Small fabrication shops cut tube for frames, racks and furniture with a saw, a drill and a file. Firms that build complete cutting cells for them want to buy in a small fibre laser tube cutting machine with its loading rack. They add their own laser-proof enclosure, chiller, compressor and extractor, so the machine itself may stay open.

One operator loads stock by hand and works at the front, where finished pieces must arrive. Slag must be easy to empty. Tube must stay held if power or compressed air fails. The air carries metal dust and spatter.

This is a mid-priced machine: cost matters, but not at the expense of a true cut. The maker is a sheet metal and machining shop. Its press brake takes bends up to 1.25 m, and the volume pays for jigs but not for casting patterns.

| Need | Target or limit |
|---|---|
| Yearly volume | 120 |
| Round tube | 12 to 85 mm |
| Square or oblong tube | up to 60 mm |
| Stock | 6 m long, up to 40 kg each; 800 kg on the rack |
| Laser power | 1.5 kW |
| Supply | 400 V three-phase, 8 kW without chiller |
| Tube worked in one hold | at least 900 mm |
| Speed along the tube | at least 50 m/min |
| Tube rotation | at least 100 rpm |
| Unusable tail | at most 150 mm |
| Position error along the tube | at most 0.2 mm |
| Cutting unit, in motion | 2.2 x 1.3 m, 2.3 m high |
| With rack | 9 x 2 m |
| Mass with rack, empty | at most 1,800 kg |
| Emergency stop | category 1, IEC 60204-1 |
| Services | air at 6 bar, oxygen, nitrogen and water by 10 mm hose; 100 mm extraction duct |

## Design

Positions are in millimetres: x along the tube from the tower's right wall, y from the bed's front wall to the rear, z up from the floor.

**What the tube asks for**

1. **Load cases.** A 40 kg tube weighs 392 N. I hold its acceleration to 3 m/s²: 40 x 3 = 120 N, plus about 90 N of drag in its supports, so a feed must pull 210 N. Turning an 85 mm tube at 50 rad/s² takes 40 x 0.0425² x 50 = 3.6 N m, about 7.4 N m with the same drag at its skin.

**Feeding without a long bed**

2. **Pull the tube; do not push it.** The usual answer is a second chuck travelling behind the first. It cannot pass the spindle's tail, 230 mm behind the tower wall, while the nozzle comes no nearer than 115 mm in front. That leaves a 345 mm tail. It also needs about 6.5 m of guideway. My beam and way plate weigh about 160 kg/m, so 4.7 m more adds 750 kg and breaks the mass limit. Instead, one fixed chuck turns the tube, and a gripper on the cutting carriage pulls it through while the chuck is open. The jaws bear from x = 8 to 70, so the tail is 115 - 8 = 107 mm at the buffer, and 125 mm where the limit switch trips, 18 mm earlier.

3. **One beam behind the tube.** A second rail in front would steady the head, but it would stand where pieces leave and the operator reaches in. The beam is 200 x 300 x 16 box section on three 200 x 200 x 16 posts. An arm of the post section carries the chuck. All are S235.

**Holding every section on centre**

4. **Two independent pairs of jaws.** One disc driving all four jaws would centre round and square tube but not oblong. Two 100-tooth discs each drive an opposed pair through 18-tooth pinions and toothed sliders. The tips travel from 5.5 to 46 mm radius, which covers 12 to 85 mm, and the bore is 92 mm. A 50 mm cylinder gives 90 N m on each disc: 90 / 0.075 = 1,200 N, or 600 N a jaw. At a friction of 0.25 the four hold 600 N at the tube's skin, which is 14 N m on a 48 mm tube.

5. **Air that stays in.** Air crosses to the chuck through a fixed ring with three glide seals. A check valve on the chuck then traps it and the ring is vented, so the seals turn without pressure and the tube stays held when supply fails. The cylinders are topped up at each pierce.

6. **Turning, axis A.** A 750 W servo, a 10:1 reducer and a 40:100 gear pair make 25:1: 3,000 / 25 = 120 rpm and 2.39 x 25 x 0.9 = 54 N m. The turning parts, taken as 45 kg at 100 mm radius, need 0.45 x 50 = 23 N m, plus 7.4 for the tube. One crossed roller bearing, 115 x 240 x 28, carries the spindle. The reducer is rated at 110 N m.

**Moving the head and the gripper**

7. **Rack and pinion along the tube, axis Y.** A 25 mm ball screw 1.3 m long, with one end fixed and one floating, whirls near 2,500 rpm, which is just what 50 m/min needs at a 20 mm lead, so it leaves no margin. A module 2 pinion of 32 teeth moves 201 mm a turn, so 300 rpm gives 60 m/min. The servo and reducer give 2.39 x 10 x 0.9 / 0.032 = 670 N. The carriage, estimated at 74 kg, needs 222 N at 3 m/s², plus 210 N for the tube. That pull acts 353 mm from the rails' middle: 74 N m over blocks 166 mm apart is about 220 N a block, light work for size 25. Between the blocks, gaps of 82 x 18 mm would let a finger in to the pinion; a folded plate under the saddle keeps it out.

8. **Ball screws across and up, X and Z.** The stroke is only 120 mm. Both axes share one module: two size 15 rails, a 16 x 10 screw and a 400 W servo giving 710 N. About 30 kg at 10 m/s² asks 300 N of X; a 10 kg head asks about 200 N of Z, weight included. Z has a brake.

9. **A gripper that gets out of the way.** To reach a short end, the fingers come within 38 mm of the jaws, and this puts the pads under the nozzle. A twin-rod cylinder therefore draws the gripper back 100 mm before cutting. In the pull, the load rests on the cylinder's end cap, not on air. Two pads at 300 N hold about 285 N at a friction of 0.475, against 210 N. If air failed during a pull, with the chuck open, plain fingers would let go. A check valve flanged to the gripper traps their air, and they hold 210 N down to 6 x 210 / 285 = 4.4 bar; a button on it frees the tube by hand.

**Six metres of stock**

10. **Six stations, 1,090 mm apart.** A 12 x 1 tube sags 0.4 mm between them; with four stations over the same length it would sag 3.4 mm. Acetal V guides carry the turning tube and slide up and down to suit its diameter. The second and fifth stock bars, 40 x 40 x 2.5, carry the most: 7,850 x 1.13 / 5 = 1,774 N; spread over 940 mm this bends them with 208 N m, or about 50 MPa. The fifth station has no feet and hangs on the rails to its neighbours.

**Pieces, slag and leads**

11. **A sieve slope.** Pieces land on a plate falling 22 degrees toward the operator. Square ones slide only at a friction under tan 22° = 0.40; if a test shows more, the plate must be steeper. Slag drops through holes into a drawer that pulls out at the right. Holes of 18 mm would let short pieces follow it; no piece of 12 mm tube can pass these of 10 mm.

12. **Leads.** One chain of 150 mm radius runs behind the beam. A second loops over the head at 224 mm, which the height limit allows. The fibre runs in both, so 150 mm governs: its maker must confirm that for constant flexing, or the first chain must grow.

13. **Bought parts.** Laser source, cutting head, servos, reducers, drives, rails, screws, bearings, cylinders, valves, chains and bellows.

**Making**

- Frame: sawn box section and plate, welded and stress relieved. The seats for rails, rack and chuck are then milled in one clamping, since the frame's heavy welds would move seats cut earlier. They must be measured again once walls and stops are welded on.
- Sheet: laser-cut and folded. The tower front is in two heights and the slope's lip is welded on, because both would exceed the brake.
- Chuck: spindle, body and face in C45, turned and milled; gears, sliders and jaws in 42CrMo4.
- Carriage: 6061 plates, milled.
- Gripper pads: FKM, from one small mould.

**Assembly and service**

1. Weld and mill the frame; add walls and tower; coat. The hinge leaves of door and tray must be welded before coating, although the door hangs late.
2. Fit the console. Build the chuck on the bench and lower it through the open roof.
3. Fit drawer, shield and slope.
4. Fit rails and rack, then saddle, bellows, both slide modules, head and gripper.
5. Set the chuck true to Y with a test bar. Only then ream and drive the dowels of its foot and tighten the bezel.
6. Fit cabinet, source, leads and covers; bolt up and level the loading rack.

The roof, a hatch at the chuck's servo and two rear covers open for service.

**Check against the brief**

| Target | Verdict |
|---|---|
| 120 a year, mid price | Processes suit the volume; not costed |
| Tube sizes | Met by the jaws, 11 to 92 mm, and in the rack, whose 120 mm notches clear the 104 mm that a turning 60 mm square tube sweeps; turning square and oblong tube in the guides to be tested |
| 6 m, 40 kg; 800 kg | Stock bars met: about 50 MPa, where S235 yields at 235; one operator lifts 196 N at each end of a tube, to be tried; the pads' grip on oily tube and the station without feet to be tested |
| 1.5 kW; 8 kW supply | 5 + 2.3 + 0.24 = 7.5 kW with the servos at shaft power; drive losses to be measured; above 0.46 kW, the drives' power must be capped |
| 900 mm in one hold | Met: 964 mm between the limit switches |
| 50 m/min; 100 rpm | Met with round tube: 60 m/min; 120 rpm. Turning speed of square tube to be tested |
| Tail 150 mm | 125 mm by geometry, at the limit switch; to be tested, since the last metre of tube has left the guides and sinks in the open chuck |
| Error 0.2 mm | To be tested; play is 0.028 mm in the reducer and 0.04 mm in the mesh; the give of the rubber pads under 90 N of drag has to be worked out |
| Cutting unit | Met: about 2.0 x 1.14 m, 2.07 m high with the head raised, within 2.2 x 1.3 x 2.3 m |
| With rack | Met: about 8.0 x 1.8 m, of 9 x 2 m |
| 1,800 kg | Estimated at 1,500 kg; to be weighed |
| Stop category 1 | Drives brake and torque drops after 0.3 s; stopping 1 m/s in that time needs 3.3 m/s², to be tested with a full tube |
| Held without power or air | In the chuck: the check valve traps the air, but for how long isn't shown; leakage to be tested. During a pull: the gripper's check valve may lose 1.6 bar before the pads hold too little; its leakage to be tested |
| Services | Met: five ports for 10 mm hose, a 100 mm duct |
| Dust and spatter | Y runs under bellows, X and Z behind covers; the gripper's rails have only wipers and need a cover unless a life test clears them |

**Weak spots, all still open**

- The free end has no support. A 12 x 1 tube sags 3.6 mm at the far end of travel, so thin tube is best cut near the chuck. Buyers must say whether that will do; if not, the carriage needs a tube rest.
- A 60 mm square tube rises and falls about 6 mm and shifts about 11 mm to each side as it turns in the V guides, so its corners, then 41 mm to the side of its middle, reach 52 mm out and would strike the sides of 90 mm notches. The rack's notches and V guides are therefore 120 mm wide, which leaves 8 mm a side for bowed stock; the tube's speed must be found by test; under 100 rpm, the guides must change.
- The sieve's 888 holes of 10 mm open 0.07 m²; 444 holes of 18 mm would open 0.11 m². Whether slag clogs them is to be tested.
- A's pinion has no guard of its own, being shut in the tower, and the fingers come within 38 mm of the jaws, or 20 mm at the buffer. The buyer's enclosure must keep hands out, and off the stock turning on the rack; the buyer has yet to confirm this. Its door switches join the emergency stop on the safety relay, by a lead through the rear wall, so that an open door stops beam and drives.
- The jaw pinions' pins have at most 0.02 mm of press fit and rely on retaining compound, whose hold under load is to be worked out.

design.py (build123d, millimetres) builds the pieces and their assembly, and ends with product, the parts list, where each made piece names the folder of its shop programs. Part 1 of 7:

FILE: design.py
"""Pull-feed fibre laser tube cutter, 1.5 kW, for round tube of 12 to 85 mm and square or oblong tube to 60 mm, with its six-station loading rack.

x runs along the tube from the tower's right wall, y from the bed's front wall to the rear, z up from the floor.
The axes keep the trade's letters: A turns the chuck, Y runs along the tube, X across it, Z up.
"""

import math
from functools import cache

from build123d import *


# ---------------------------------------------------------------- sizes: axes
AXIS_Y, AXIS_Z = 250, 1100
HEAD_X, NOZZLE_Z = 310, 1130
Y_RANGE = (-195, 805)
SLIDE_STROKE = 120  # X and Z
Z_BELOW_MIDDLE = 30  # the nozzle can sink to the tube axis
RETRACT_STROKE, GRIP_STROKE = 100, 45
JAW_SHUT, JAW_DRAWN, JAW_OPEN = 5.5, 10, 46  # radius of the jaws' tips; shut, they are inside the thinnest tube

# ---------------------------------------------------------------- sizes: bed
WALL, SKIN, COVER = 3, 2, 1.5  # sheet of the bed, of the tower and of the carriage
# Cut edges that a hand meets are broken 0.3 before coating: on the router where a flat panel can be clamped, else by hand.
WELD_PLAY = 0.1  # of a tube in the sheet that it is welded into
LEFT, RIGHT, REAR = -470, 1360, 790
PLINTH_LOW, FLOOR_Z = 22, 168
RECESS_W, RECESS_H, TOWER_RECESS_X = 90, 12, -70
SKIRT_SEAM, SEAM_GAP = 620, 2
SILL_W, SILL_H, SILL_WALL, END_SILL_W = 140, 100, 10, 80
SILL_Z = FLOOR_Z - WALL - SILL_H
SILL_LENGTH, CROSS_LENGTH = RIGHT - LEFT - 2 * WALL, REAR - 2 * WALL - 2 * SILL_W
FOOT_X, FOOT_Y, FOOT_PLATE, FOOT_PLATE_T, FOOT_TOP = (-410, 620, 1290), (93, 697), 80, 20, 85
BULKHEAD_Y, BULKHEAD_TOP = 500, 940
POST, POST_WALL, POST_X = 200, 16, (-195, 465, 1125)
BEAM_FRONT, BEAM_H, BEAM_TOP = BULKHEAD_Y + WALL, 300, 1123
BEAM_Y, BEAM_REAR, BEAM_LOW = BEAM_FRONT + POST / 2, BEAM_FRONT + POST, BEAM_TOP - BEAM_H
INNER_LEFT, INNER_RIGHT = LEFT + SKIN, RIGHT - WALL
ARM_FRONT, ARM_GAP = 100, 2  # the arm that carries the chuck
LEDGE_Z, REAR_TOP, END_TOP = 840, 920, 1216
LEDGE_WINDOW, LEDGE_WINDOW_R = (705, 850, 714, 780), 12
CABLE_ENTRY, CABLE_ENTRY_SCREWS = (692, 863, 705, 786, 6), [(x, y) for x in (698, 857) for y in (720, 772)]  # seals that window
DRAIN_AT, DRAIN_D = (795, 570), 25  # under the source's water hoses
BULKHEAD_WINDOW, BULKHEAD_WINDOW_R = (-445, -325, 630, 742), 20
SHIELD_TOP, SHIELD_SCREWS = 1155, [(x, 1095) for x in (360, 815, 1270)]
SLOPE_ANGLE, SLOPE_Y, SLOPE_Z, SLOPE_L, SLOPE_GAP, LIP_H = 22, -40, 750, 580, 1, 45
SIEVE_D, SIEVE_PITCH, SIEVE_COUNT, SIEVE_MIDDLE = 10, (16.75, 37), (74, 12), (676, 300)  # no piece of 12 mm tube falls through
ANGLE, ANGLE_WALL, BEARER_L, BEARER_PITCH = 30, 3, 480, 210
SLOPE_SCREWS = [(x, SIEVE_MIDDLE[1] + k * BEARER_PITCH) for x in (ANGLE / 2 + 2, INNER_RIGHT - ANGLE / 2 - 2) for k in (-1, 0, 1)]
RIB_T, RIB_H, RIB_X = 6, 85, [SIEVE_MIDDLE[0] + 10 * (k - 2.5) * SIEVE_PITCH[0] for k in range(6)]  # under the slope, between its holes
DRAWER_X, DRAWER_Y, DRAWER_W, DRAWER_H, DRAWER_PLAY = 20, 275, 410, 140, 1
DRAWER_FRONT, DRAWER_FRONT_AT, HANDLE_PITCH = (510, 245, 15), (290, 218), 160
DRAWER_Z, DRAWER_END = FLOOR_Z + ANGLE_WALL, RIGHT + DRAWER_FRONT[2] - SKIN
KEEPER_Z, DRAWER_STOP_X, DRAWER_STOP_IN, THUMB_HEAD = DRAWER_Z + DRAWER_H + DRAWER_PLAY, 1020, 20, (24, 15)  # angles and stops over the drawer
RUNNER_Y = (DRAWER_Y - DRAWER_W / 2 - DRAWER_PLAY - ANGLE_WALL, DRAWER_Y + DRAWER_W / 2 + DRAWER_PLAY + ANGLE_WALL)
DEFLECTOR_RUN, DEFLECTOR_RISE = RUNNER_Y[0] + ANGLE - WALL, 110
DUCT_AT, DUCT_D, DUCT_WALL, DUCT_L = (1291, 330), 100, 2, 330
BAY_X, BAY_Z, BAY_W, BAY_H, BAY_LAP = (135, 795), 505, 436, 616, 22
BAY_SCREWS = [(i * (BAY_W + BAY_LAP) / 2, k * (BAY_H / 2 - 20)) for i in (-1, 1) for k in (-1, 0, 1)]
OUTLET_AT = (0, 205)  # the fan blows in at the right wall; its air leaves by a filter at the drives
SWITCH_AT, SWITCH_PITCH, SWITCH_HOLE = (690, 753), 48, 52
FAN_AT, FAN_HOLE, FAN_PITCH = (600, 565), 116, 105
PLUGS_AT, PLUG_HOLE = [(270, 805), (480, 362)], 26
GLAND_AT, MAINS_D = (1291, 700), 14
DOOR_LEAD_AT, DOOR_LEAD_D = (1291, 785), 6  # for the switches on the enclosure's doors
INLET_AT, INLET_WINDOW, INLET_PITCH = (-385, 300), (112, 32), 132

# ---------------------------------------------------------------- sizes: tower
TOWER_FRONT, TOWER_TOP, TOWER_SEAM, TOWER_R, TOWER_RETURN = -50, 1835, 895, 12, 40
TOWER_X = LEFT / 2
ROOF_GAP, ROOF_BAR, ROOF_BAR_L, ROOF_PITCH = 1, 20, 420, 180  # the roof comes off, and a hoist lowers the chuck in
ROOF_BAR_Y = (TOWER_FRONT + SKIN + ROOF_BAR / 2, BULKHEAD_Y - ROOF_BAR / 2)
SCREEN, SCREEN_Z, SCREEN_CUTOUT, SCREEN_PITCH = (338, 538), 1504, (304, 504), (321, 420)
BUTTON_Z, BUTTON_X, STOP_X, BUTTON_HOLE, BUTTON_PLATE = 1168, (-380, -325, -270, -215, -160), -95, 22.3, (364, 62)
NICHE, NICHE_Z = (410, 180, 50), 1027
TRAY, TRAY_Z, TRAY_HINGE_X, TRAY_BUFFER_X, TRAY_BUFFER_Z = (420, 190, 30), 935, (-320, -150), (-420, -50), 914
KEYBOARD, KEYBOARD_PITCH = (370, 130, 18), 300
STAY_X, STAY_ON_TRAY, STAY_IN_NICHE, STAY_EYE_T = 191, 65, 73, 1  # cord stays that carry the tray
CATCH_AT, CATCH_D = (0, 76), 12
LEAD_AT, LEAD_HOLE = (-150, -30), 25  # for the keyboard's lead
HINGE_R, HINGE_L, HINGE_LEAF = 5, 50, 20
DOOR, DOOR_Z, DOOR_GAP, DOOR_HINGE_Z = (370, 660, 18), 525, 3, (290, 760)
DOOR_HINGE_X = TOWER_X + DOOR[0] / 2 + DOOR_GAP / 2
LOCK_AT, LOCK_HOLE, LOCK_SCREWS, LOCK_SQUARE = (-360, 540), 22, (-30, -70), 7
STRIKE, STRIKE_X, STRIKE_L = (30, 20), -440, 600
DOOR_SWITCH_AT, DOOR_SWITCH_PITCH = (-414.5, 780), 16
PENDANT_AT, PENDANT_WHEEL = (-452, 1438), (0, -36, 32)
NOSE_HOLE, BEZEL_D, BEZEL_BORE, BEZEL_T, BEZEL_PCD = 280, 315, 273, 12, 296
BEZEL_FLOAT, BEZEL_CLAMP_T = 11, 6  # holes in the wall that let the bezel move 3.5 mm to the chuck
HATCH, HATCH_Z, HATCH_LAP = (466, 520), 1102, 18  # for the chuck's servo
HATCH_SCREWS = [(i * 200, k * (HATCH[1] + HATCH_LAP) / 2) for i in (-1, 0, 1) for k in (-1, 1)]
ENTRY_D, ENTRY_WALL, ENTRY_X = 110, 5, (LEFT - SKIN, -234)
BUSH_D, BUSH_PCD, BUSH_FLANGE, BUSH_SPIGOT, BUSH_MOUTH = 148, 130, 10, 15, 104

# ---------------------------------------------------------------- sizes: chuck (z along the tube
BORE = 92
PAD, PAD_T, PAD_L, PAD_RAW, PAD_SEAT = (280, 190), 25, 330, 30, 282  # the seat is milled into the raw bar once the bed is welded
PAD_CLAMPS = [(i * 154, k * 60) for i in (-1, 1) for k in (-1, 1)]
FOOT_T, FOOT_SCREWS, FOOT_DOWELS = 25, [(i * 126, k * 68) for i in (-1, 1) for k in (-1, 1)], [(-70, -68), (70, -68)]
UPRIGHT_W, UPRIGHT_TOP, UPRIGHT_T, UPRIGHT_FACE, UPRIGHT_BORE, UPRIGHT_SCREWS = 290, 230, 40, -184, 190, (-90, 0, 90)
UPRIGHT_CLAMPS = [(x, y) for x in (-125, 125) for y in (-195, 205)]
UPRIGHT_DOWELS, EYE_BOLTS = (-45, 45), (-110, 110)
UPRIGHT_LOW = BEAM_LOW + PAD_T + FOOT_T - AXIS_Z
UPRIGHT_ON_FOOT = UPRIGHT_FACE - UPRIGHT_T / 2 - POST_X[0]
SLEW_PLAY = 0.15
SLEW_D, SLEW_OD, SLEW_B, SLEW_PITCH, SLEW_PCI, SLEW_PCO = 115, 240, 28, 178, 139, 217  # bolted crossed roller bearing 115 x 240 x 28
DRIVE_M, RING_TEETH, PINION_TEETH, RING_W, RING_HUB_D, RING_HUB = 2.5, 100, 40, 22, 160, 3
BACKLASH, PRESSURE_ANGLE = 0.06, 20  # each gear is cut thin by this share of its module
MESH_PLAY = 0.04  # what is left of it on A and Y, once the reducer's plate is slid into mesh and clamped
MESH_SHIFT = lambda m: (2 * BACKLASH * m - MESH_PLAY) / 2 / math.tan(math.radians(PRESSURE_ANGLE))
DRIVE_CENTRES, DRIVE_SHIFT = DRIVE_M * (RING_TEETH + PINION_TEETH) / 2, MESH_SHIFT(DRIVE_M)
DRIVE_PLATE, DRIVE_PLATE_PITCH, DRIVE_PLATE_HOLE, DRIVE_RECESS_W, DRIVE_RECESS_FROM = (140, 88), (116, 60), 11, 150, 126
PINION_W, PINION_HUB_D, PINION_L = 18, 40, 33
SPINDLE_TAIL, DRUM_BACK, DRUM_FRONT, DRUM_D, NECK_D, SLEEVE_D, SPIGOT = -230, -159, -113, 190, 124, 116, 3
SEAL_Z, SEAL_GROOVE, AIR_Z, AIR_GROOVE = (-150, -135, -120), (4.2, 5.5), (-142.5, -127.5), (4, 2)  # grooves of rotary glide seals 190 x 179 x 4.2
AIR_R, AIR_ANGLES, GLIDE_T, SEAL_CORD = 82, (105, 135), 2.6, 3.53
CHECK_VALVE, CHECK_VALVE_R, CHECK_VALVE_SCREWS = (30, 40, 22), 105, [(-10, -12), (-10, 12)]
AIR_RING_BACK, AIR_RING_L, AIR_RING_D, AIR_FLANGE_D, AIR_FLANGE_T, AIR_RING_PCD, AIR_RING_PLAY = -157, 42, 220, 290, 6, 272, 0.4
SEAL_LEAD_IN, SEAL_LEAD_ANGLE, AIR_PORT_DEPTH, AIR_HOLE = 4, 15, 8, 3.5
JAW_M, DISC_TEETH, JAW_PINION_TEETH = 1.5, 100, 18
DISC_W, DISC_SCREWS_R, DISC_SCREW_ANGLES, DISC_SINK, AXIAL_PLAY = 16, 66, (-36, -12, 12, 36), 5.5, 0.2
BODY_D, BODY_BACK, BODY_FRONT, WAY_W, WAY_DEPTH, WAY_PLAY, PINION_POCKET = 270, -8, 16, 35, 14, 0.1, 32
BODY_SCREWS_R, BODY_SCREW_ANGLES = 52.5, [a + k * 90 for k in range(4) for a in (34, 56)]
FACE_FRONT, FACE_RIM, FACE_D, FACE_SLOT, FACE_SLOT_R, FACE_SCREWS_R, FACE_DOWELS_R = 50, 12, 200, 21, 96, 84, 116
FACE_DOWEL_SEAT = (6, 10)  # diameter, depth
SLIDER_FROM, SLIDER_TO, SLIDER_GAP_1, SLIDER_GAPS = 14, 89, 29, 13
JAW_L, JAW_W, JAW_TIP, JAW_FRONT, JAW_HEEL, JAW_SCREWS = 50, 20, 10, 70, 8, (24, 41)
PIN_D, PIN_PLAY, PIN_BORE, PIN_L, PIN_SPACER, PIN_FOOT_D, PIN_WASHER = 16, 0.04, 8.5, 40, 25, 24, (20, 3)  # hollow posts, each clamped by an M8 screw
LEVER_R, LEVER_D, LEVER_BORE, LEVER_SPAN, LEVER_EAR, LEVER_T, LEVER_MIDDLE = 93, 146, 118, 88, 30, 12, 60
CARRIER_T, CARRIER_PIVOT, CARRIER_D, CARRIER_END, CARRIER_PORT = 12, (91, -180), 204, 30, 15
JAW_PINION_ACROSS = WAY_W / 2 - JAW_M + JAW_M * JAW_PINION_TEETH / 2
JAW_PINION_ALONG = math.sqrt((JAW_M * (DISC_TEETH + JAW_PINION_TEETH) / 2) ** 2 - JAW_PINION_ACROSS**2)
DISC_BACK = BODY_BACK - DISC_W
SLEEVE_BACK = DISC_BACK - LEVER_T - DISC_W  # two discs, one for each pair of jaws, with their levers between them
PINION_LENGTHS, PINION_PIN_LENGTHS, PINION_PIN_DEPTH = (BODY_FRONT - DISC_BACK, BODY_FRONT - SLEEVE_BACK), (60, 90), 23
PINION_WAIST_D, PINION_WAIST_L = 22, 30  # where a long pinion passes the front disc
EYE_Z = DISC_BACK - LEVER_T - PIN_L

# ---------------------------------------------------------------- sizes: servos and reducers (standard faces)
BIG_SERVO = dict(frame=80, length=125, pilot=70, pcd=90, hole=6.6, shaft=19, reach=35)  # 750 W, 80 frame
SMALL_SERVO = dict(frame=60, length=110, pilot=50, pcd=70, hole=5.5, shaft=14, reach=30)  # 400 W, 60 frame
BRAKE_L = 36
REDUCER_D, REDUCER_L, REDUCER_PILOT, REDUCER_PCD, REDUCER_SHAFT, REDUCER_REACH, REDUCER_SHOULDER = 80, 112, 60, 70, 20, 36, 4  # size 80 planetary
REDUCER_RATIO, REDUCER_WALL, REDUCER_POCKET, KEY_W, KEYWAY_TO = 10, 12, 84, 6, 12.8  # DIN 6885 key 6 x 6
PILOT_PLAY, PILOT_CHAMFER = 0.03, 0.5  # h7 spigots in H7 bores
DOWEL_OVER = 0.02  # pull dowels are ground to m6
DOWEL_SLOT, DOWEL_SLOT_PLAY = 2, 0.02  # the slot for the second of two dowels, along and across

# ---------------------------------------------------------------- sizes: Y axis (under the bellows
RAIL_25 = dict(w=23, h=22, waist=16.6, screw=6, hole=7, head=11, sink=9, top=40, gap=5.5, wide=48, long=84, steel=58, holes=35, deep=8)
RAIL_15 = dict(w=15, h=15, waist=11, screw=4, hole=4.5, head=7.5, sink=5.3, top=28, gap=4.3, wide=34, long=61.4, steel=39.4, holes=26, deep=5)
RAIL_PITCH = 60
WAY_FROM, WAY_PLATE_W, WAY_PLATE_T, RACK_SEAT, RAIL_SEAT, RACK_SEAT_FROM, SHOULDER = -110, 190, 30, 28, 27, 15, 2
CLAMP_HOLE, WAY_CLAMPS = 6.6, [(x, -25) for x in range(-70, RIGHT, 230)]  # for the screws that hold work on the mill's table
SEAT_Z = BEAM_TOP + RAIL_SEAT
Y_RAIL_X, Y_RAIL_L, Y_RAIL_GAUGE = 670, 1290, 140
Y_RAIL_Y = (BEAM_Y - Y_RAIL_GAUGE / 2, BEAM_Y + Y_RAIL_GAUGE / 2)
Y_M, Y_TEETH, Y_PINION_AT, RACK_SECTION, RACK_GAPS, RACK_SCREW_X = 2, 32, (447, 596), (22, 24), (-38, 134), range(250, 1251, 125)
RACK_Y = Y_PINION_AT[1] + Y_M * Y_TEETH / 2
RACK_SCREW_Y, RACK_BACK = RACK_Y + 11, RACK_Y - Y_M + RACK_SECTION[0]
Y_PLATE, Y_PLATE_RECESS, Y_PLATE_SCREWS, Y_PLATE_HOLE, Y_PLATE_SINK = (380, 488, 560, 646), (378, 558, 648), [(390, 570), (390, 634), (481, 640)], 7.5, (14, 8)
PINION_GUARD, PINION_GUARD_X, PINION_GUARD_SCREWS = (54, 90, 35), 409, [(365, BEAM_Y + y) for y in (-28, 28)]  # foot, width, drop
SADDLE_X, SADDLE_Y, SADDLE_T, SADDLE_SLOT = (240, 490), (470, 790), 30, (385, 475, 718, 768)
SADDLE_Z = SEAT_Z + RAIL_25["top"]
SADDLE_TOP = SADDLE_Z + SADDLE_T
Y_BLOCKS = [(x, y) for y in Y_RAIL_Y for x in (SADDLE_X[0] + RAIL_25["long"] / 2, SADDLE_X[1] - RAIL_25["long"] / 2)]
BUFFER_D, BUFFER_L, BUFFER_AT, STOP_T, BUFFER_POST_D = 34, 30, (755, 1203), 25, 32  # a buffer takes 87 J in 14 mm; carriage and tube bring 57 J at full speed
STOP_LOW, STOP_KNEE, STOP_Y = 1000, 1140, (719, 775)
STOP_FACE_X = (SADDLE_X[0] + Y_RANGE[0] - BUFFER_L, SADDLE_X[1] + Y_RANGE[1] + BUFFER_L)
BELLOWS_LOW, BELLOWS_TOP, FABRIC = 1156, 1218, 0.5
BELLOWS = [(198, 15, 46), (228, 30, 21)]  # left and right: width, cloth in half a pleat, pleats; each keeps a seventh of its cloth slack, and shuts to 2 mm a pleat
FLANGE_W, FLANGE_WINDOW, FLANGE_SCREW_Z, FLANGE_PITCH, END_FLANGE_PITCH, WAY_END_W = 260, (168, 1188), 1199, 248, 80, 180
FLAG_X, FLAG_W, FLAG_Y, FLAG_FOOT, FLAG_DROP, FLAG_SLOT = 355, 36, 713, 30, 90, 4
Y_SENSOR_X, Y_SENSOR_Z = (FLAG_X + Y_RANGE[0], FLAG_X + Y_RANGE[0] + 50, FLAG_X + Y_RANGE[1]), 1078
SENSOR_HOLES = (5, 14)  # the flag trips the Y switches 18 mm before the buffers
Y_CHAIN_Y, Y_CHAIN_W, Y_CHAIN_R, Y_CHAIN_FIXED, Y_CHAIN_BEND, Y_CHAIN_END, CHAIN_H = 752, 60, 150, 660, 200, 325, 44
Y_CHAIN_END_SCREWS = [(Y_CHAIN_END - 18, Y_CHAIN_Y + y) for y in (-18, 18)]

# ---------------------------------------------------------------- sizes: the slide module of X and Z (x across, y along, z off its back
BASE_W, BASE_L, BASE_H, CHANNEL_W, CHANNEL_FLOOR = 130, 324, 42, 62, 13
SLIDE_MIDDLE, SLIDE_RAIL_L, SLIDE_GAUGE, BLOCK_PITCH = 150, 280, 95, 90
BASE_SCREWS = [(x, y) for x in (-58, 58) for y in (60, 150, 240)]
BASE_DOWELS, GUARD_W, GUARD_SCREWS = [(x, 105) for x in (-58, 58)], 156, [(x, 9) for x in (-50, 50)]
BASE_DOWEL_SEAT = (6, 11)  # diameter, depth
SCREW_H, SCREW_D, SCREW_LEAD, SCREW_FROM, SCREW_TO = 38, 16, 10, 50, 250
FLOATING_Y, FIXED_Y, SUPPORT_PITCH, RING_BUFFER_L, COUPLING_Y = (30, 50), (251, 276), 46, 12, 289  # BF12 and BK12 supports
SUPPORT_SCREWS = [(x, y) for x in (-SUPPORT_PITCH / 2, SUPPORT_PITCH / 2) for y in (40, 257, 270)]
NUT_D, NUT_L, NUT_FLANGE, NUT_PCD, NUT_SEAT = 28, 57, 10, 38, 19  # flanged ball nut 16 x 10
BRACKET_W, BRACKET_L, BRACKET_LOW = 54, 40, 16
BRACKET_SCREWS = [(x, y) for x in (-21, 21) for y in (-13, 11)]
PLATE_H = BASE_H + RAIL_15["top"]
MOTOR_PLATE, MOTOR_PLATE_SCREWS = (104, 68, 12), [(x, z) for x in (-43, 43) for z in (9, 24)]
SLIDE_SENSOR_Y, SLIDE_SENSOR_Z = (29, 271), 20  # the side of a block trips them 4 mm before the buffers
X_BASE_Y, Z_BASE_Y, Z_BASE_Z = 442, 377, 1264
Z_CARRIAGE = SLIDE_MIDDLE - Z_BELOW_MIDDLE
CROSS_T, CROSS_REAR = 15, 78
CHEEK_T, CHEEK_L, CHEEK_H, CHEEK_TOP, CHEEK_HEEL, CHEEK_SCREWS = 12, 140, 230, 30, 30, (25, 70, 115)
Z_PLATE_W, Z_PLATE_T, Z_PLATE_Y = 136, 12, (-118, 114)
HEAD_SCREWS, HEAD_COVER_SCREWS = [(x, y) for x in (-52, 52) for y in (-85, 72)], (-106, 104)
OIL_HOLES, OIL_HOLE = [(x, 0) for x in (-SLIDE_GAUGE / 2, SLIDE_GAUGE / 2)], 5.5

# ---------------------------------------------------------------- sizes: carriage covers, chain and gripper
HEAD_COVER_FRONT, HEAD_COVER_Z, HEAD_COVER_BACK, HEAD_COVER_STEP = 190, (1262, 1632), 308, (298, 1500)
HOOD_W, HOOD_LOW, HOOD_Y, HOOD_TOP, HOOD_ROOF = 176, 1275, (303, 470, 730), 1860, 1702
HOOD_BROW, HOOD_GAP_Y, HOOD_APRON, HOOD_NOTCH, HOOD_SCREWS_Y = 1602, 320, 1620, (600, 1340, 1515), (400, 520, 650)
HOOD_NOTCH_R, HOOD_WEB_Y = 12, 522  # the web braces the hood along the tube
Z_CHAIN_Y, Z_CHAIN_W, Z_CHAIN_PITCH, Z_CHAIN_BENDS = 240, 90, 70, 10
Z_CHAIN_R = Z_CHAIN_PITCH / 2 / math.sin(math.pi / 2 / Z_CHAIN_BENDS)
CHAIN_WINDOW, CHAIN_SCREWS = (70, 36), [(x, y) for x in (-28, 28) for y in (-29, 29)]
FORK_W, FORK_GAP, FORK_LOW, FORK_CROTCH, FORK_SCREWS = 132, 82, 85, 130, [(x, y) for x in (-51, 51) for y in (93, 107)]  # the chain's bracket on the Z plate
HOSE_D, HOSE_HOLE, HOSE_ON_HOOD, HOSE_ON_BOX = 30, 32, (372, 600), (540, 560)
RISER_H, GRIP_ARM_T, GRIP_ARM_Y, GRIP_ARM_END, GRIP_ARM_KNEE, GRIP_ARM_NOTCH = 25, 20, (172, 328), 640, 420, (506, 547)
GRIP_ARM_Z = SADDLE_TOP + RISER_H  # arm and box pass the right wall with more than the 25 mm that ISO 13854 gives a finger
GRIP_ARM_SCREWS, GRIP_ARM_DOWELS = [(x, y) for x in (416, 477) for y in (484, 533)], [(447, 484), (447, 533)]
BOX_X, BOX_Y, BOX_Z, BOX_LAP, BOX_PLUG_AT, BOX_PLUG_HOLE = (402, 595), (490, 770), (GRIP_ARM_Z + GRIP_ARM_T + 1, 1520), GRIP_ARM_Z + 4, (480, 1298), 13
BOX_SCREWS_Y, BOX_SCREWS_X, BOX_SCREW_Z = (530, 730), (520, 570), GRIP_ARM_Z + 12
GRIP_RAIL_X, GRIP_RAIL_L, GRIP_RAIL_Y, GRIP_BLOCK_X = 518, 230, (AXIS_Y - 60, AXIS_Y + 60), (435, 500)  # two size 15 rails carry the gripper
RETRACT_X, RETRACT_BODY, RETRACT_SEAT, RETRACT_PLATE, RETRACT_BORES = 403, (162, 80, 30), 3, 12, (-18, 18)  # twin-rod cylinder 25 x 100
RETRACT_Z, ROD_PLATE_X = GRIP_ARM_Z + RETRACT_SEAT - RETRACT_BODY[2] / 2, RETRACT_X + RETRACT_BODY[0] + 2
RETRACT_SCREWS = [(RETRACT_X + x, AXIS_Y + y) for x in (25, 135) for y in (-35, 35)]
ROD_PLATE_SCREWS = [(ROD_PLATE_X + RETRACT_PLATE / 2, AXIS_Y + y) for y in (-30, 30)]
GRIP_SLIDE_T, GRIP_SLIDE_TOP = 12, GRIP_ARM_Z - RAIL_15["top"]
GRIPPER_X, GRIPPER_BODY, GRIPPER_SCREWS, GRIPPER_SINK = 443, (80, 200, 50), [(x, y) for x in (-32, 32) for y in (-25, 25)], 13
REED_SWITCH = (22, 4)
GRIPPER_VALVE = (30, 23, 19)
FINGER_X, FINGER_T, FINGER_H, FINGER_HEAD, FINGER_ROOT, FINGER_TOP, FINGER_SCREWS = 285, 12, 36, (33, 56), 60, 45, [(-15, 25), (15, 25)]
PAD_GAP, GRIP_PAD, GRIP_PAD_T, GRIP_PAD_V, GRIP_PAD_SUNK = 46, (25, 50), 13, 3, 3  # shut, the pads press 2.5 mm into the thinnest tube
PAD_STUDS, PAD_STUD_HOLE, PAD_STUD_D, PAD_BARB_D = (-14, 14), 6.5, 6.3, 7.7

# ---------------------------------------------------------------- sizes: cabinet
STAND_OFF, BOSS_D, BOSS_SPIGOT, PLATE_T, EARTH_AT = 10, 30, 14, 4, (640, 720)
BACKPLATE, BACKPLATE_SCREWS = (420, 600), [(i * 195, k * 285) for i in (-1, 1) for k in (-1, 1)]
CABINET = {  # on the backplate, as seen from the rear: width, height, depth, places
    "drive": (52, 160, 150, [(x, 170) for x in (-155, -85, -15, 55)]),
    "height controller": (60, 160, 110, [(145, 170)]),
    "breaker": (72, 85, 72, [(-150, -20)]),
    "contactor": (45, 80, 90, [(-70, -20)]),
    "safety relay": (23, 100, 112, [(-15, -20)]),
    "power supply": (40, 125, 113, [(45, -20)]),
    "terminal strip": (100, 50, 42, [(-150, -190)]),
}
BOARD, BOARD_T, BOARD_AT = (280, 130), 1.6, (60, -195)
BOARD_SCREWS = [(i * 134, k * 59) for i in (-1, 0, 1) for k in (-1, 1)]
BOARD_SUPPLY, BOARD_HEADER, BOARD_INPUTS, BOARD_OUTPUTS = (-120, -48), (126, 0), [(13.5 * k - 95, -48) for k in range(16)], [(26 * k - 85, 48) for k in range(8)]
VALVE_PLATE, VALVE_PLATE_Z, VALVE_PLATE_SCREWS = (340, 330), 400, [(i * 155, k * 150) for i in (-1, 1) for k in (-1, 1)]
VALVES = {
    "air valve": (90, 80, 60, [(-85, 80)]),
    "gas valve": (110, 80, 70, [(70, 80)]),
    "air regulator": (50, 130, 60, [(-85, -70)]),
    "oil pump": (100, 130, 100, [(70, -70)]),
    "pressure switch": (30, 30, 40, [(x, y) for x in (-140, -20) for y in (-30, -100)]),
}
LUG = 14
SHELF, SHELF_Y, SOURCE, SOURCE_SCREWS = (420, 160, 40), 703, (420, 90, 400), [(i * 170, k * 58) for i in (-1, 1) for k in (-1, 1)]

# ---------------------------------------------------------------- sizes: loading rack
STATION_X = [-1040 - 1090 * k for k in range(6)]
WITHOUT_FEET = 4  # this station hangs between its neighbours
RACK_POST, RACK_BAR, RACK_WALL, RACK_LOW = 50, 40, 2.5, 45
FRONT_POST_Y, FRONT_POST_TOP, REAR_POST_Y, REAR_POST_TOP = 535, 1170, 1525, 1605
SLEEVE_IN_POST, SLEEVE_IN_BAR = 13, 18  # welded through the tubes, so that bolts and feet do not crush them
RACK_RAIL_Z, STOCK_BAR_Z, RACK_FOOT_Y = (105, 895), 1042, (650, 1390)
END_PLATE, END_PLATE_T, END_PLATE_PITCH = (40, 116), 6, 84
RACK_RAIL_L = STATION_X[0] - STATION_X[1] - RACK_POST - 2 * END_PLATE_T
RACK_BAR_L = REAR_POST_Y - FRONT_POST_Y - RACK_POST
HOOK_T, HOOK_LOW, NOTCH_W, NOTCH_Z, HOOK_FINGER, HOOK_FINGER_TOP, HOOK_HEEL = 8, 980, 120, 1050, 50, 1265, 40  # a turning 60 mm square tube sweeps 104
HOOK_RAMP, HOOK_BOLT_Z = [(60, 1205), (300, 1170), (450, 1075), (450, 1022)], (1030, 1125)  # from the support line
GUIDE_T, GUIDE_V, GUIDE_ANGLE, GUIDE_LOW, GUIDE_RISER, GUIDE_TOP, GUIDE_Y = 12, 1088, 30, 1005, 44, 1182, 145
GUIDE_RANGE = (-39, 7)  # 85 mm tube wants 37 down, 12 mm tube 5 up

# ---------------------------------------------------------------- threads: pitch, clearance hole, counterbore, head diameter, hexagon socket
THREAD = {3: (0.5, 3.4, 6.5, 5.5, 2.5), 4: (0.7, 4.5, 8, 7, 3), 5: (0.8, 5.5, 9.5, 8.5, 4), 6: (1, 6.6, 11, 10, 5), 8: (1.25, 9, 14, 13, 6), 12: (1.75, 13.5, 20, 18, 10), 20: (2.5, 22, 32, 30, 17)}
CLINCH = {3: (4.2, 6.3, 1.5), 4: (5.4, 7.9, 2), 5: (6.4, 8.7, 2), 6: (8.7, 11, 4)}  # self-clinching nuts: hole, diameter, height
NUT = {8: (13, 6.8), 12: (18, 10.8), 20: (30, 18)}
UP, DOWN, TO_LEFT, TO_RIGHT, TO_FRONT, TO_REAR = (0, 0, 1), (0, 0, -1), (-1, 0, 0), (1, 0, 0), (0, -1, 0), (0, 1, 0)
ON_BASE = (Align.CENTER, Align.CENTER, Align.MIN)
CUT = Mode.SUBTRACT


# ================================================================ features that the pieces share
def polar(r, angle):
    return r * math.cos(math.radians(angle)), r * math.sin(math.radians(angle))


def circle_of(pcd, count, z, start=0, centre=(0, 0)):
    return [(centre[0] + x, centre[1] + y, z) for x, y in (polar(pcd / 2, start + 360 * k / count) for k in range(count))]


def square_of(w, h, centre=(0, 0)):
    return [(centre[0] + i * w / 2, centre[1] + k * h / 2) for i in (-1, 1) for k in (-1, 1)]


def at_x(x, points):
    return [(x, y, z) for y, z in points]


def at_y(y, points):
    return [(x, y, z) for x, z in points]


def at_z(z, points):
    return [(x, y, z) for x, y in points]


def moved(points, by):
    return [tuple(a + b for a, b in zip(p, by)) for p in points]


def facing(points, way, frame=Location()):
    """A place at each point, with its z along way."""
    return [frame * Plane(origin=p, z_dir=way).location for p in points]


def block(x0, x1, y0, y1, z0, z1, mode=Mode.ADD):
    with Locations(((x0 + x1) / 2, (y0 + y1) / 2, (z0 + z1) / 2)):
        Box(abs(x1 - x0), abs(y1 - y0), abs(z1 - z0), mode=mode)


def peg(points, way, d, length, mode=Mode.ADD):
    with Locations(*facing(points, way)):
        Cylinder(d / 2, length, align=ON_BASE, mode=mode)


def round_z(d, z0, z1, mode=Mode.ADD):
    peg([(0, 0, z0)], UP, d, z1 - z0, mode)


def turned(profile):
    """The solid of a half section of (radius, z) about Z."""
    return Solid.revolve(Face(Wire.make_polygon([(r, 0, z) for r, z in profile])), 360, Axis.Z)


def holes(points, way, d, depth):
    """Plain holes into a face that looks along way."""
    peg(points, tuple(-c for c in way), d, depth, CUT)


def clearance_holes(points, way, m, depth, sink=0):
    holes(points, way, THREAD[m][1], depth)
    if sink:
        holes(points, way, THREAD[m][2], sink)


def blind_holes(points, way, d, depth, drill, beyond):
    """Size d to depth, then the drill's own size and its point."""
    low = depth + beyond
    with Locations(*facing(points, way)):
        add(turned([(0, 0), (d / 2, 0), (d / 2, -depth), (drill / 2, -depth), (drill / 2, -low), (0, -low - 0.3 * drill)]), mode=CUT)


def tapped_holes(points, way, m, depth):
    pitch = THREAD[m][0]
    blind_holes(points, way, m, depth, m - pitch, 2.5 * pitch)


def dowel_holes(points, way, d, depth):
    blind_holes(points, way, d, depth, d - (0.2 if d <= 13 else 0.25), 0.55)


def slot_ends(first, second):
    """Centres of the slot round the second dowel, which points at the first."""
    along = (Vector(second) - Vector(first)).normalized() * DOWEL_SLOT / 2
    return Vector(second) - along, Vector(second) + along


def hole_and_slot(points, way, d, depth):
    """For two dowels that stand in another piece: the hole locates, the slot only clocks."""
    first, second = map(Vector, points)
    dowel_holes([first], way, d, depth)
    with BuildSketch(Plane(second, second - first, way)) as slot:
        SlotCenterToCenter(DOWEL_SLOT, d + DOWEL_SLOT_PLAY)
    extrude(slot.sketch, amount=-depth, dir=way, mode=CUT)


def pilot_bore(point, way, d, depth):
    """A fitted bore with a lead-in."""
    with Locations(*facing([point], way)):
        add(turned([(0, 0), (d / 2 + PILOT_CHAMFER, 0), (d / 2, -PILOT_CHAMFER), (d / 2, -depth), (0, -depth)]), mode=CUT)


def window(x0, x1, y0, y1, r):
    with Locations(((x0 + x1) / 2, (y0 + y1) / 2)):
        RectangleRounded(x1 - x0, y1 - y0, r, mode=CUT)


def circles(points, d, mode=CUT):
    with Locations(*points):
        Circle(d / 2, mode=mode)


def outline(points):
    """A polygon, whichever way round it is given."""
    area = sum(a[0] * b[1] - a[1] * b[0] for a, b in zip(points, points[1:] + points[:1]))
    Polygon(*(points if area > 0 else points[::-1]), align=None)


def folded(points, t, r):
    """Section of sheet t thick that lies to the left of a square-cornered line, with bends of inside radius r."""
    ways = [(Vector(b) - Vector(a)).normalized() for a, b in zip(points, points[1:])]
    lefts = [Vector(-w.Y, w.X) * t for w in ways]
    other = [Vector(p) + (lefts[k - 1] if k else Vector()) + (lefts[k] if k < len(ways) else Vector()) for k, p in enumerate(points)]
    with BuildSketch() as section:
        outline([*points, *((p.X, p.Y) for p in other[::-1])])
        for k in range(1, len(ways)):
            turns_left = ways[k - 1].cross(ways[k]).Z > 0
            for corner, radius in ((Vector(points[k]), r + t * turns_left), (other[k], r + t * (not turns_left))):
                fillet(section.vertices().sort_by_distance(corner)[0], radius)
    return section.sketch


def pan(w, h, depth, t):
    """A panel on z = 0 with four flanges folded up, open at the corners."""
    for plane, across, along in ((Plane.XZ, w, h), (Plane.YZ, h, w)):
        section = folded([(-across / 2, depth), (-across / 2, 0), (across / 2, 0), (across / 2, depth)], t, t)
        extrude(plane * section, amount=along / 2 - 2 * t - 0.5, both=True)
    block(2 * t - w / 2, w / 2 - 2 * t, 2 * t - h / 2, h / 2 - 2 * t, 0, t)


def box_section(w, h, wall, length):
    """Hollow section along z from 0."""
    with BuildSketch() as section:
        RectangleRounded(w, h, 1.5 * wall)
        RectangleRounded(w - 2 * wall, h - 2 * wall, 0.5 * wall, mode=CUT)
    extrude(section.sketch, amount=length)


def angle_section(w, h, length):
    block(0, w, 0, ANGLE_WALL, 0, length)
    block(0, ANGLE_WALL, 0, h, 0, length)


def tube_section(d, wall, length):
    round_z(d, 0, length)
    round_z(d - 2 * wall, 0, length, CUT)


def gear_face(m, teeth):
    """Involute spur gear with a tooth on +x."""
    pitch, slant = m * teeth / 2, math.radians(PRESSURE_ANGLE)
    base, tip, root = pitch * math.cos(slant), pitch + m, pitch - 1.25 * m
    involute = lambda r: math.tan(a := math.acos(min(base / r, 1))) - a
    half = lambda r: math.degrees((math.pi / 2 - BACKLASH) / teeth + involute(pitch) - involute(r))
    start, edges = max(base, pitch - 0.95 * m), []
    heel = min(half(start) + math.degrees(0.2 * m / pitch), 165 / teeth)
    for k in range(teeth):
        at = lambda r, a: Vector(*polar(r, 360 * k / teeth + a))
        up, down = ([at(r, s * half(r)) for r in (start, pitch, tip)] for s in (-1, 1))
        edges += [Edge.make_line(at(root, -heel), up[0]), Edge.make_three_point_arc(*up), Edge.make_line(up[2], down[2])]
        edges += [Edge.make_three_point_arc(*down[::-1]), Edge.make_line(down[0], at(root, heel)), Edge.make_line(at(root, heel), at(root, 360 / teeth - heel))]
    return Face(Wire(edges))


def rack_gap(m):
    """One gap of a rack whose pitch line is the x axis and whose teeth point to +y."""
    half = lambda y: (math.pi / 2 + BACKLASH) * m / 2 + y * math.tan(math.radians(PRESSURE_ANGLE))
    return Face(Wire.make_polygon([(s * half(y), y) for s, y in ((-1, -1.25 * m), (1, -1.25 * m), (1, 1.2 * m), (-1, 1.2 * m))]))


def rail_holes(length):
    count = int((length - 16) // RAIL_PITCH) + 1
    return [(k - (count - 1) / 2) * RAIL_PITCH for k in range(count)]


def slope_underside(y):
    return SLOPE_Z + (y - SLOPE_Y) * math.tan(math.radians(SLOPE_ANGLE)) - WALL / math.cos(math.radians(SLOPE_ANGLE))


def lug_holes(units):
    return [(x, y + s * (h + LUG) / 2) for w, h, d, places in units.values() for x, y in places for s in (-1, 1)]


# hole patterns that two pieces share
Y_RAIL_SCREWS = [(Y_RAIL_X + x, y) for y in Y_RAIL_Y for x in rail_holes(Y_RAIL_L)]
Y_BLOCK_SCREWS = [p for centre in Y_BLOCKS for p in square_of(RAIL_25["holes"], RAIL_25["holes"], centre)]
FLANGE_SCREWS, END_FLANGE_SCREWS = ([(BEAM_Y + s * pitch / 2, FLANGE_SCREW_Z) for s in (-1, 1)] for pitch in (FLANGE_PITCH, END_FLANGE_PITCH))
FLAG_SCREWS = [(FLAG_X + x, FLAG_Y + FLAG_FOOT - 9) for x in (-9, 9)]
Y_SENSOR_SCREWS = [(x, Y_SENSOR_Z + z) for x in Y_SENSOR_X for z in SENSOR_HOLES]
Y_CHAIN_SCREWS = [(Y_CHAIN_FIXED + 16, Y_CHAIN_Y + y) for y in (-18, 18)]
SLIDE_RAIL_SCREWS = [(x, SLIDE_MIDDLE + y) for x in (-SLIDE_GAUGE / 2, SLIDE_GAUGE / 2) for y in rail_holes(SLIDE_RAIL_L)]
SLIDE_BLOCKS = square_of(SLIDE_GAUGE, BLOCK_PITCH)
SLIDE_BLOCK_SCREWS = [p for centre in SLIDE_BLOCKS for p in square_of(RAIL_15["holes"], RAIL_15["holes"], centre)]
SLIDE_SENSOR_SCREWS = [(y, SLIDE_SENSOR_Z + z) for y in SLIDE_SENSOR_Y for z in SENSOR_HOLES]
CROSS_Y, CROSS_Z = X_BASE_Y + SLIDE_MIDDLE, SADDLE_TOP + PLATE_H
CROSS_CHEEK_SCREWS = [(x, Z_BASE_Y - CROSS_Y + y) for x in (BASE_SCREWS[0][0], BASE_SCREWS[-1][0]) for y in CHEEK_SCREWS]
Z_PLATE_FRONT, Z_PLATE_Z = Z_BASE_Y - PLATE_H - Z_PLATE_T, Z_BASE_Z + Z_CARRIAGE
Z_CHAIN_ENDS = [(HEAD_X, Z_CHAIN_Y + 2 * Z_CHAIN_R), (HEAD_X, Z_CHAIN_Y)]
A_SENSOR_SCREWS = [(0, 55 + z) for z in SENSOR_HOLES]
JAW_PINION_ANGLE = math.degrees(math.atan2(JAW_PINION_ACROSS, JAW_PINION_ALONG))
JAW_PINS = circle_of(JAW_M * (DISC_TEETH + JAW_PINION_TEETH), 4, BODY_FRONT, JAW_PINION_ANGLE)
FACE_DOWELS = circle_of(2 * FACE_DOWELS_R, 2, BODY_FRONT, 45)
CHECK_VALVE_TURN = sum(AIR_ANGLES) / 2 - LEVER_MIDDLE
RACK_BOLT_Z = [z + s * END_PLATE_PITCH / 2 for z in RACK_RAIL_Z for s in (-1, 1)]
BAY_WALL_SCREWS = [p for x in BAY_X for p in moved(BAY_SCREWS, (x, BAY_Z))]
INLET_SCREWS = [(INLET_AT[0] + s * INLET_PITCH / 2, INLET_AT[1]) for s in (-1, 1)]
ROOF_SCREWS = [(TOWER_X + k * ROOF_PITCH, y) for y in ROOF_BAR_Y for k in (-1, 0, 1)]
DOOR_SWITCH_SCREWS = [(DOOR_SWITCH_AT[0], DOOR_SWITCH_AT[1] + s * DOOR_SWITCH_PITCH / 2) for s in (-1, 1)]
DISC_SCREWS = [polar(DISC_SCREWS_R, a) for a in DISC_SCREW_ANGLES]
GRIP_RAIL_SCREWS = [(GRIP_RAIL_X + x, y) for y in GRIP_RAIL_Y for x in rail_holes(GRIP_RAIL_L)]
GRIP_BLOCKS = [(x, y) for y in GRIP_RAIL_Y for x in GRIP_BLOCK_X]
GRIP_BLOCK_SCREWS = [p for centre in GRIP_BLOCKS for p in square_of(RAIL_15["holes"], RAIL_15["holes"], centre)]


# ================================================================ bed: one weldment
def make_sill():
    with BuildPart() as sill:
        box_section(SILL_W, SILL_H, SILL_WALL, SILL_LENGTH)
        clearance_holes([(FOOT_Y[0] - WALL - SILL_W / 2, SILL_H / 2, x - LEFT - WALL) for x in FOOT_X], TO_REAR, 20, SILL_H)  # room for the feet's studs
    return sill.part


def make_cross_sill():
    with BuildPart() as sill:
        box_section(POST, SILL_H, SILL_WALL, CROSS_LENGTH)
    return sill.part


def make_end_sill():
    with BuildPart() as sill:
        box_section(END_SILL_W, SILL_H, SILL_WALL, CROSS_LENGTH)
    return sill.part


def make_foot_plate():
    with BuildPart() as plate:
        with BuildSketch():
            RectangleRounded(FOOT_PLATE, FOOT_PLATE, 10)
            Circle(20 / 2, mode=CUT)  # M20
        extrude(amount=FOOT_PLATE_T)
    return plate.part


def make_floor():
    with BuildPart() as floor:
        with BuildSketch() as plan:
            outline([(LEFT, TOWER_FRONT), (0, TOWER_FRONT), (0, 0), (RIGHT, 0), (RIGHT, REAR), (LEFT, REAR)])
            fillet(plan.vertices().group_by(Axis.Y)[0], TOWER_R)
            circles([DRAIN_AT], DRAIN_D)
        extrude(amount=WALL)
    return floor.part


def skirt(start, end, recesses):
    """A strip of the plinth, with recesses where a spanner reaches the feet."""
    with BuildSketch() as strip:
        outline([(start, 0), (end, 0), (end, FLOOR_Z - WALL - PLINTH_LOW), (start, FLOOR_Z - WALL - PLINTH_LOW)])
        for x in recesses:
            window(x - RECESS_W / 2, x + RECESS_W / 2, -RECESS_H, RECESS_H, 4)
    return strip.sketch


def make_front_skirt():
    with BuildPart() as strip:
        extrude(skirt(0, SKIRT_SEAM - SEAM_GAP / 2, FOOT_X[1:2]), amount=WALL)
    return strip.part


def make_corner_skirt():
    with BuildPart() as strip:
        extrude(skirt(SKIRT_SEAM + SEAM_GAP / 2, RIGHT, FOOT_X[1:]), amount=WALL)
    return strip.part


def make_rear_skirt():
    with BuildPart() as strip:
        extrude(skirt(LEFT, RIGHT, FOOT_X), amount=WALL)
    return strip.part


def make_side_skirt():
    with BuildPart() as strip:
        extrude(skirt(WALL, REAR - WALL, ()), amount=WALL)
    return strip.part


def make_tower_skirt():
    with BuildPart() as strip:
        section = folded([(LEFT, WALL - TOWER_FRONT), (LEFT, 0), (0, 0), (0, WALL - TOWER_FRONT)], WALL, TOWER_R - WALL)
        extrude(section, amount=FLOOR_Z - WALL - PLINTH_LOW)
        with BuildSketch(Plane.XZ):
            with Locations((FOOT_X[0] + 10, 0), (TOWER_RECESS_X, 0)):
                RectangleRounded(RECESS_W - 20, 2 * RECESS_H, 4)
        extrude(amount=-WALL, mode=CUT)
    return strip.part


def make_post():
    with BuildPart() as post:
        box_section(POST, POST, POST_WALL, BEAM_LOW - FLOOR_Z)
    return post.part


def make_beam():
    """Along z; its x points to the machine's rear, its y up."""
    with BuildPart() as beam:
        box_section(POST, BEAM_H, POST_WALL, INNER_RIGHT - INNER_LEFT)
        middle = BEAM_TOP - BEAM_H / 2
        tapped_holes([(-POST / 2, z - middle, x - INNER_LEFT) for x, z in SHIELD_SCREWS], TO_LEFT, 6, 10)
        tapped_holes([(POST / 2, z - middle, x - INNER_LEFT) for x, z in Y_SENSOR_SCREWS], TO_RIGHT, 3, 9)
    return beam.part


def make_chuck_arm():
    with BuildPart() as arm:
        box_section(POST, POST, POST_WALL, BEAM_FRONT - ARM_FRONT)
    return arm.part


def make_chuck_pad():
    with BuildPart() as pad:
        Box(PAD_L, PAD[1], PAD_RAW, align=ON_BASE)
        block(-PAD_SEAT / 2, PAD_SEAT / 2, -PAD[1], PAD[1], PAD_T, PAD_RAW, CUT)
        holes(at_z(PAD_RAW, PAD_CLAMPS), UP, CLAMP_HOLE, PAD_RAW)
        holes(at_z(PAD_T, FOOT_SCREWS), UP, 12, PAD_T)
        dowel_holes(at_z(PAD_T, FOOT_DOWELS), UP, 8, 17)  # reamed with the foot's, once a test bar in the chuck runs true with Y
    return pad.part


def make_way_plate():
    """Seats and shoulders of the Y rails and the rack; y = 0 is the beam's middle."""
    seat, land = RAIL_SEAT, (Y_RAIL_GAUGE - RAIL_25["w"]) / 2
    with BuildPart() as plate:
        block(WAY_FROM, INNER_RIGHT, -WAY_PLATE_W / 2, WAY_PLATE_W / 2, 0, seat)
        block(WAY_FROM, INNER_RIGHT, -land, land, seat, WAY_PLATE_T)
        block(WAY_FROM, INNER_RIGHT, RACK_SEAT_FROM, RACK_BACK - BEAM_Y, RACK_SEAT, WAY_PLATE_T, CUT)
        holes(at_z(WAY_PLATE_T, WAY_CLAMPS), UP, CLAMP_HOLE, WAY_PLATE_T)
        tapped_holes(at_z(seat, moved(Y_RAIL_SCREWS, (0, -BEAM_Y))), UP, 6, 15)
        tapped_holes([(x, RACK_SCREW_Y - BEAM_Y, RACK_SEAT) for x in RACK_SCREW_X], UP, 6, 15)
    return plate.part


def make_way_end():
    with BuildPart() as plate:
        with BuildSketch():
            with Locations((BEAM_Y, (BEAM_TOP + END_TOP) / 2)):
                Rectangle(WAY_END_W, END_TOP - BEAM_TOP)
            circles(END_FLANGE_SCREWS, THREAD[4][1])
        extrude(amount=WALL)
    return plate.part


def make_stop_block():  # welded to the beam's back, beside the bellows
    (near, far), root = STOP_Y, BEAM_TOP - 1.5 * POST_WALL
    with BuildPart() as stop:
        with BuildSketch():
            outline([(BEAM_REAR, STOP_LOW), (BEAM_REAR + STOP_T, STOP_LOW), (far, STOP_KNEE), (far, SADDLE_TOP), (near, SADDLE_TOP), (near, STOP_KNEE), (BEAM_REAR, root)])
        extrude(amount=STOP_T)
        holes([(*BUFFER_AT, STOP_T)], UP, 6, STOP_T)
    return stop.part


BUFFER_POST_L = STOP_FACE_X[0] - WAY_FROM - STOP_T


def make_buffer_post():  # reaches over the bend of the Y chain
    with BuildPart() as post:
        round_z(BUFFER_POST_D, 0, BUFFER_POST_L)
        tapped_holes([(0, 0, BUFFER_POST_L)], UP, 6, 14)
    return post.part

def make_bulkhead():
    """The wall between cutting zone and cabinet; it rises as the tower's back."""
    with BuildPart() as wall:
        with BuildSketch():
            outline([(INNER_LEFT, FLOOR_Z), (INNER_RIGHT, FLOOR_Z), (INNER_RIGHT, BULKHEAD_TOP), (0, BULKHEAD_TOP), (0, TOWER_TOP), (INNER_LEFT, TOWER_TOP)])
            window(POST_X[0] - POST / 2 - ARM_GAP, POST_X[0] + POST / 2 + ARM_GAP, BEAM_LOW - POST - ARM_GAP, BEAM_LOW + PAD_RAW + 2 * ARM_GAP, 12)  # goes over the arm and its pad
            window(*BULKHEAD_WINDOW, BULKHEAD_WINDOW_R)
            circles([DUCT_AT], DUCT_D + WELD_PLAY)
            circles(moved(BACKPLATE_SCREWS, (BAY_X[0], BAY_Z)) + moved(VALVE_PLATE_SCREWS, (TOWER_X, VALVE_PLATE_Z)) + [EARTH_AT], BOSS_SPIGOT + WELD_PLAY)
        extrude(amount=WALL)
    return wall.part


def make_front_wall():
    with BuildPart() as wall:
        block(0, INNER_RIGHT, FLOOR_Z, math.floor(slope_underside(0)), 0, WALL)
    return wall.part


def make_right_wall():
    with BuildPart() as wall:
        with BuildSketch():
            outline([(0, FLOOR_Z), (REAR, FLOOR_Z), (REAR, REAR_TOP), (BEAM_REAR + 4, REAR_TOP), (BEAM_REAR + 4, END_TOP), (BULKHEAD_Y, END_TOP), (BULKHEAD_Y, slope_underside(BULKHEAD_Y)), (0, slope_underside(0))])
            window(DRAWER_Y - DRAWER_W / 2 - 2, DRAWER_Y + DRAWER_W / 2 + 2, FLOOR_Z - 10, DRAWER_Z + DRAWER_H + 2, 2)
            circles([SWITCH_AT], SWITCH_HOLE)
            circles([FAN_AT], FAN_HOLE)
            circles(PLUGS_AT, PLUG_HOLE)
            circles(square_of(SWITCH_PITCH, SWITCH_PITCH, SWITCH_AT) + square_of(FAN_PITCH, FAN_PITCH, FAN_AT), CLINCH[4][0])
            circles(END_FLANGE_SCREWS, THREAD[4][1])
        extrude(amount=WALL)
    return wall.part


def make_rear_wall():
    with BuildPart() as wall:
        with BuildSketch():
            outline([(INNER_LEFT, FLOOR_Z), (INNER_RIGHT, FLOOR_Z), (INNER_RIGHT, REAR_TOP), (INNER_LEFT, REAR_TOP)])
            with Locations(*[(x, BAY_Z) for x in BAY_X]):
                RectangleRounded(BAY_W, BAY_H, 6, mode=CUT)
            with Locations(INLET_AT):
                RectangleRounded(*INLET_WINDOW, 3, mode=CUT)
            circles([DUCT_AT], DUCT_D + WELD_PLAY)
            circles([GLAND_AT], HOSE_HOLE + 0.5)
            circles([DOOR_LEAD_AT], PLUG_HOLE)
            circles(BAY_WALL_SCREWS + INLET_SCREWS, CLINCH[5][0])
        extrude(amount=WALL)
    return wall.part


def make_chain_ledge():
    with BuildPart() as ledge:
        with BuildSketch():
            outline([(INNER_LEFT, BEAM_REAR), (INNER_RIGHT, BEAM_REAR), (INNER_RIGHT, REAR - WALL), (INNER_LEFT, REAR - WALL)])
            window(*LEDGE_WINDOW, LEDGE_WINDOW_R)
            circles(Y_CHAIN_SCREWS, CLINCH[5][0])
            circles(CABLE_ENTRY_SCREWS, CLINCH[4][0])
        extrude(amount=WALL)
    return ledge.part


def make_fume_duct():
    with BuildPart() as duct:
        tube_section(DUCT_D, DUCT_WALL, DUCT_L)
    return duct.part


def make_slope_bearer():
    with BuildPart() as bearer:
        angle_section(ANGLE, ANGLE, BEARER_L)
        holes([(ANGLE / 2 + 2, 0, BEARER_L / 2 + k * BEARER_PITCH) for k in (-1, 0, 1)], TO_FRONT, CLINCH[5][0], ANGLE_WALL)
    return bearer.part


def make_slope_rib():
    front, rear = slope_underside(WALL), slope_underside(BULKHEAD_Y)
    with BuildPart() as rib:
        with BuildSketch():
            outline([(WALL, front - RIB_H), (BULKHEAD_Y, rear - RIB_H), (BULKHEAD_Y, BULKHEAD_TOP), (BULKHEAD_Y - RIB_T, slope_underside(BULKHEAD_Y - RIB_T)), (WALL, front)])
        extrude(amount=RIB_T)
    return rib.part


def make_drawer_runner():
    with BuildPart() as runner:
        angle_section(ANGLE, ANGLE, INNER_RIGHT)
    return runner.part


def make_drawer_keeper():  # holds the drawer's tail down; drilled at both ends, so that it serves either side
    with BuildPart() as keeper:
        angle_section(ANGLE, ANGLE, INNER_RIGHT)
        holes([(DRAWER_STOP_IN, 0, z) for z in (INNER_RIGHT - DRAWER_STOP_X, DRAWER_STOP_X)], TO_FRONT, CLINCH[6][0], ANGLE_WALL)
    return keeper.part


def make_slag_deflector():  # from the front wall over the drawer's edge
    with BuildPart() as strip:
        block(0, INNER_RIGHT, 0, math.floor(math.hypot(DEFLECTOR_RUN, DEFLECTOR_RISE)), 0, SKIN)
    return strip.part


def make_source_shelf():
    length, width, height = SHELF
    with BuildPart() as shelf:
        section = folded([(width / 2, 0), (width / 2, height), (-width / 2, height), (-width / 2, 0)], WALL, WALL)
        extrude(Plane.YZ * section, amount=length / 2, both=True)
        holes(at_z(height, SOURCE_SCREWS), UP, CLINCH[6][0], WALL)
    return shelf.part


# ================================================================ tower
def tower_front(z0, z1):
    section = folded([(LEFT, TOWER_RETURN), (LEFT, 0), (0, 0), (0, TOWER_RETURN)], SKIN, TOWER_R - SKIN)
    extrude(Plane.XY.offset(z0) * section, amount=z1 - z0)


def make_console_front():
    with BuildPart() as front:
        tower_front(TOWER_SEAM, TOWER_TOP)
        with BuildSketch(Plane.XZ):
            with Locations((TOWER_X, SCREEN_Z)):
                RectangleRounded(*SCREEN_CUTOUT, 3)
            with Locations((TOWER_X, NICHE_Z)):
                RectangleRounded(NICHE[0] - 2 * SKIN, NICHE[1] - 2 * SKIN, 3)
            circles(square_of(*SCREEN_PITCH, (TOWER_X, SCREEN_Z)), THREAD[4][1], Mode.ADD)
            circles([(x, BUTTON_Z) for x in (*BUTTON_X, STOP_X)], BUTTON_HOLE, Mode.ADD)
            circles([(x, TRAY_BUFFER_Z) for x in TRAY_BUFFER_X], CLINCH[4][0], Mode.ADD)
        extrude(amount=-SKIN, mode=CUT)
    return front.part


def make_cabinet_front():
    with BuildPart() as front:
        tower_front(FLOOR_Z, TOWER_SEAM)
        with BuildSketch(Plane.XZ):
            with Locations((TOWER_X, DOOR_Z)):
                RectangleRounded(DOOR[0] + 2 * DOOR_GAP, DOOR[1] + 2 * DOOR_GAP, 3)
        extrude(amount=-SKIN, mode=CUT)
    return front.part


def make_tower_right_side():
    front = TOWER_FRONT + TOWER_RETURN
    with BuildPart() as side:
        with BuildSketch():
            outline([(front, FLOOR_Z), (BULKHEAD_Y, FLOOR_Z), (BULKHEAD_Y, TOWER_TOP), (front, TOWER_TOP)])
            circles([(AXIS_Y, AXIS_Z)], NOSE_HOLE)
            circles([p[:2] for p in circle_of(BEZEL_PCD, 6, 0, 30, (AXIS_Y, AXIS_Z))], BEZEL_FLOAT)
        extrude(amount=SKIN)
    return side.part
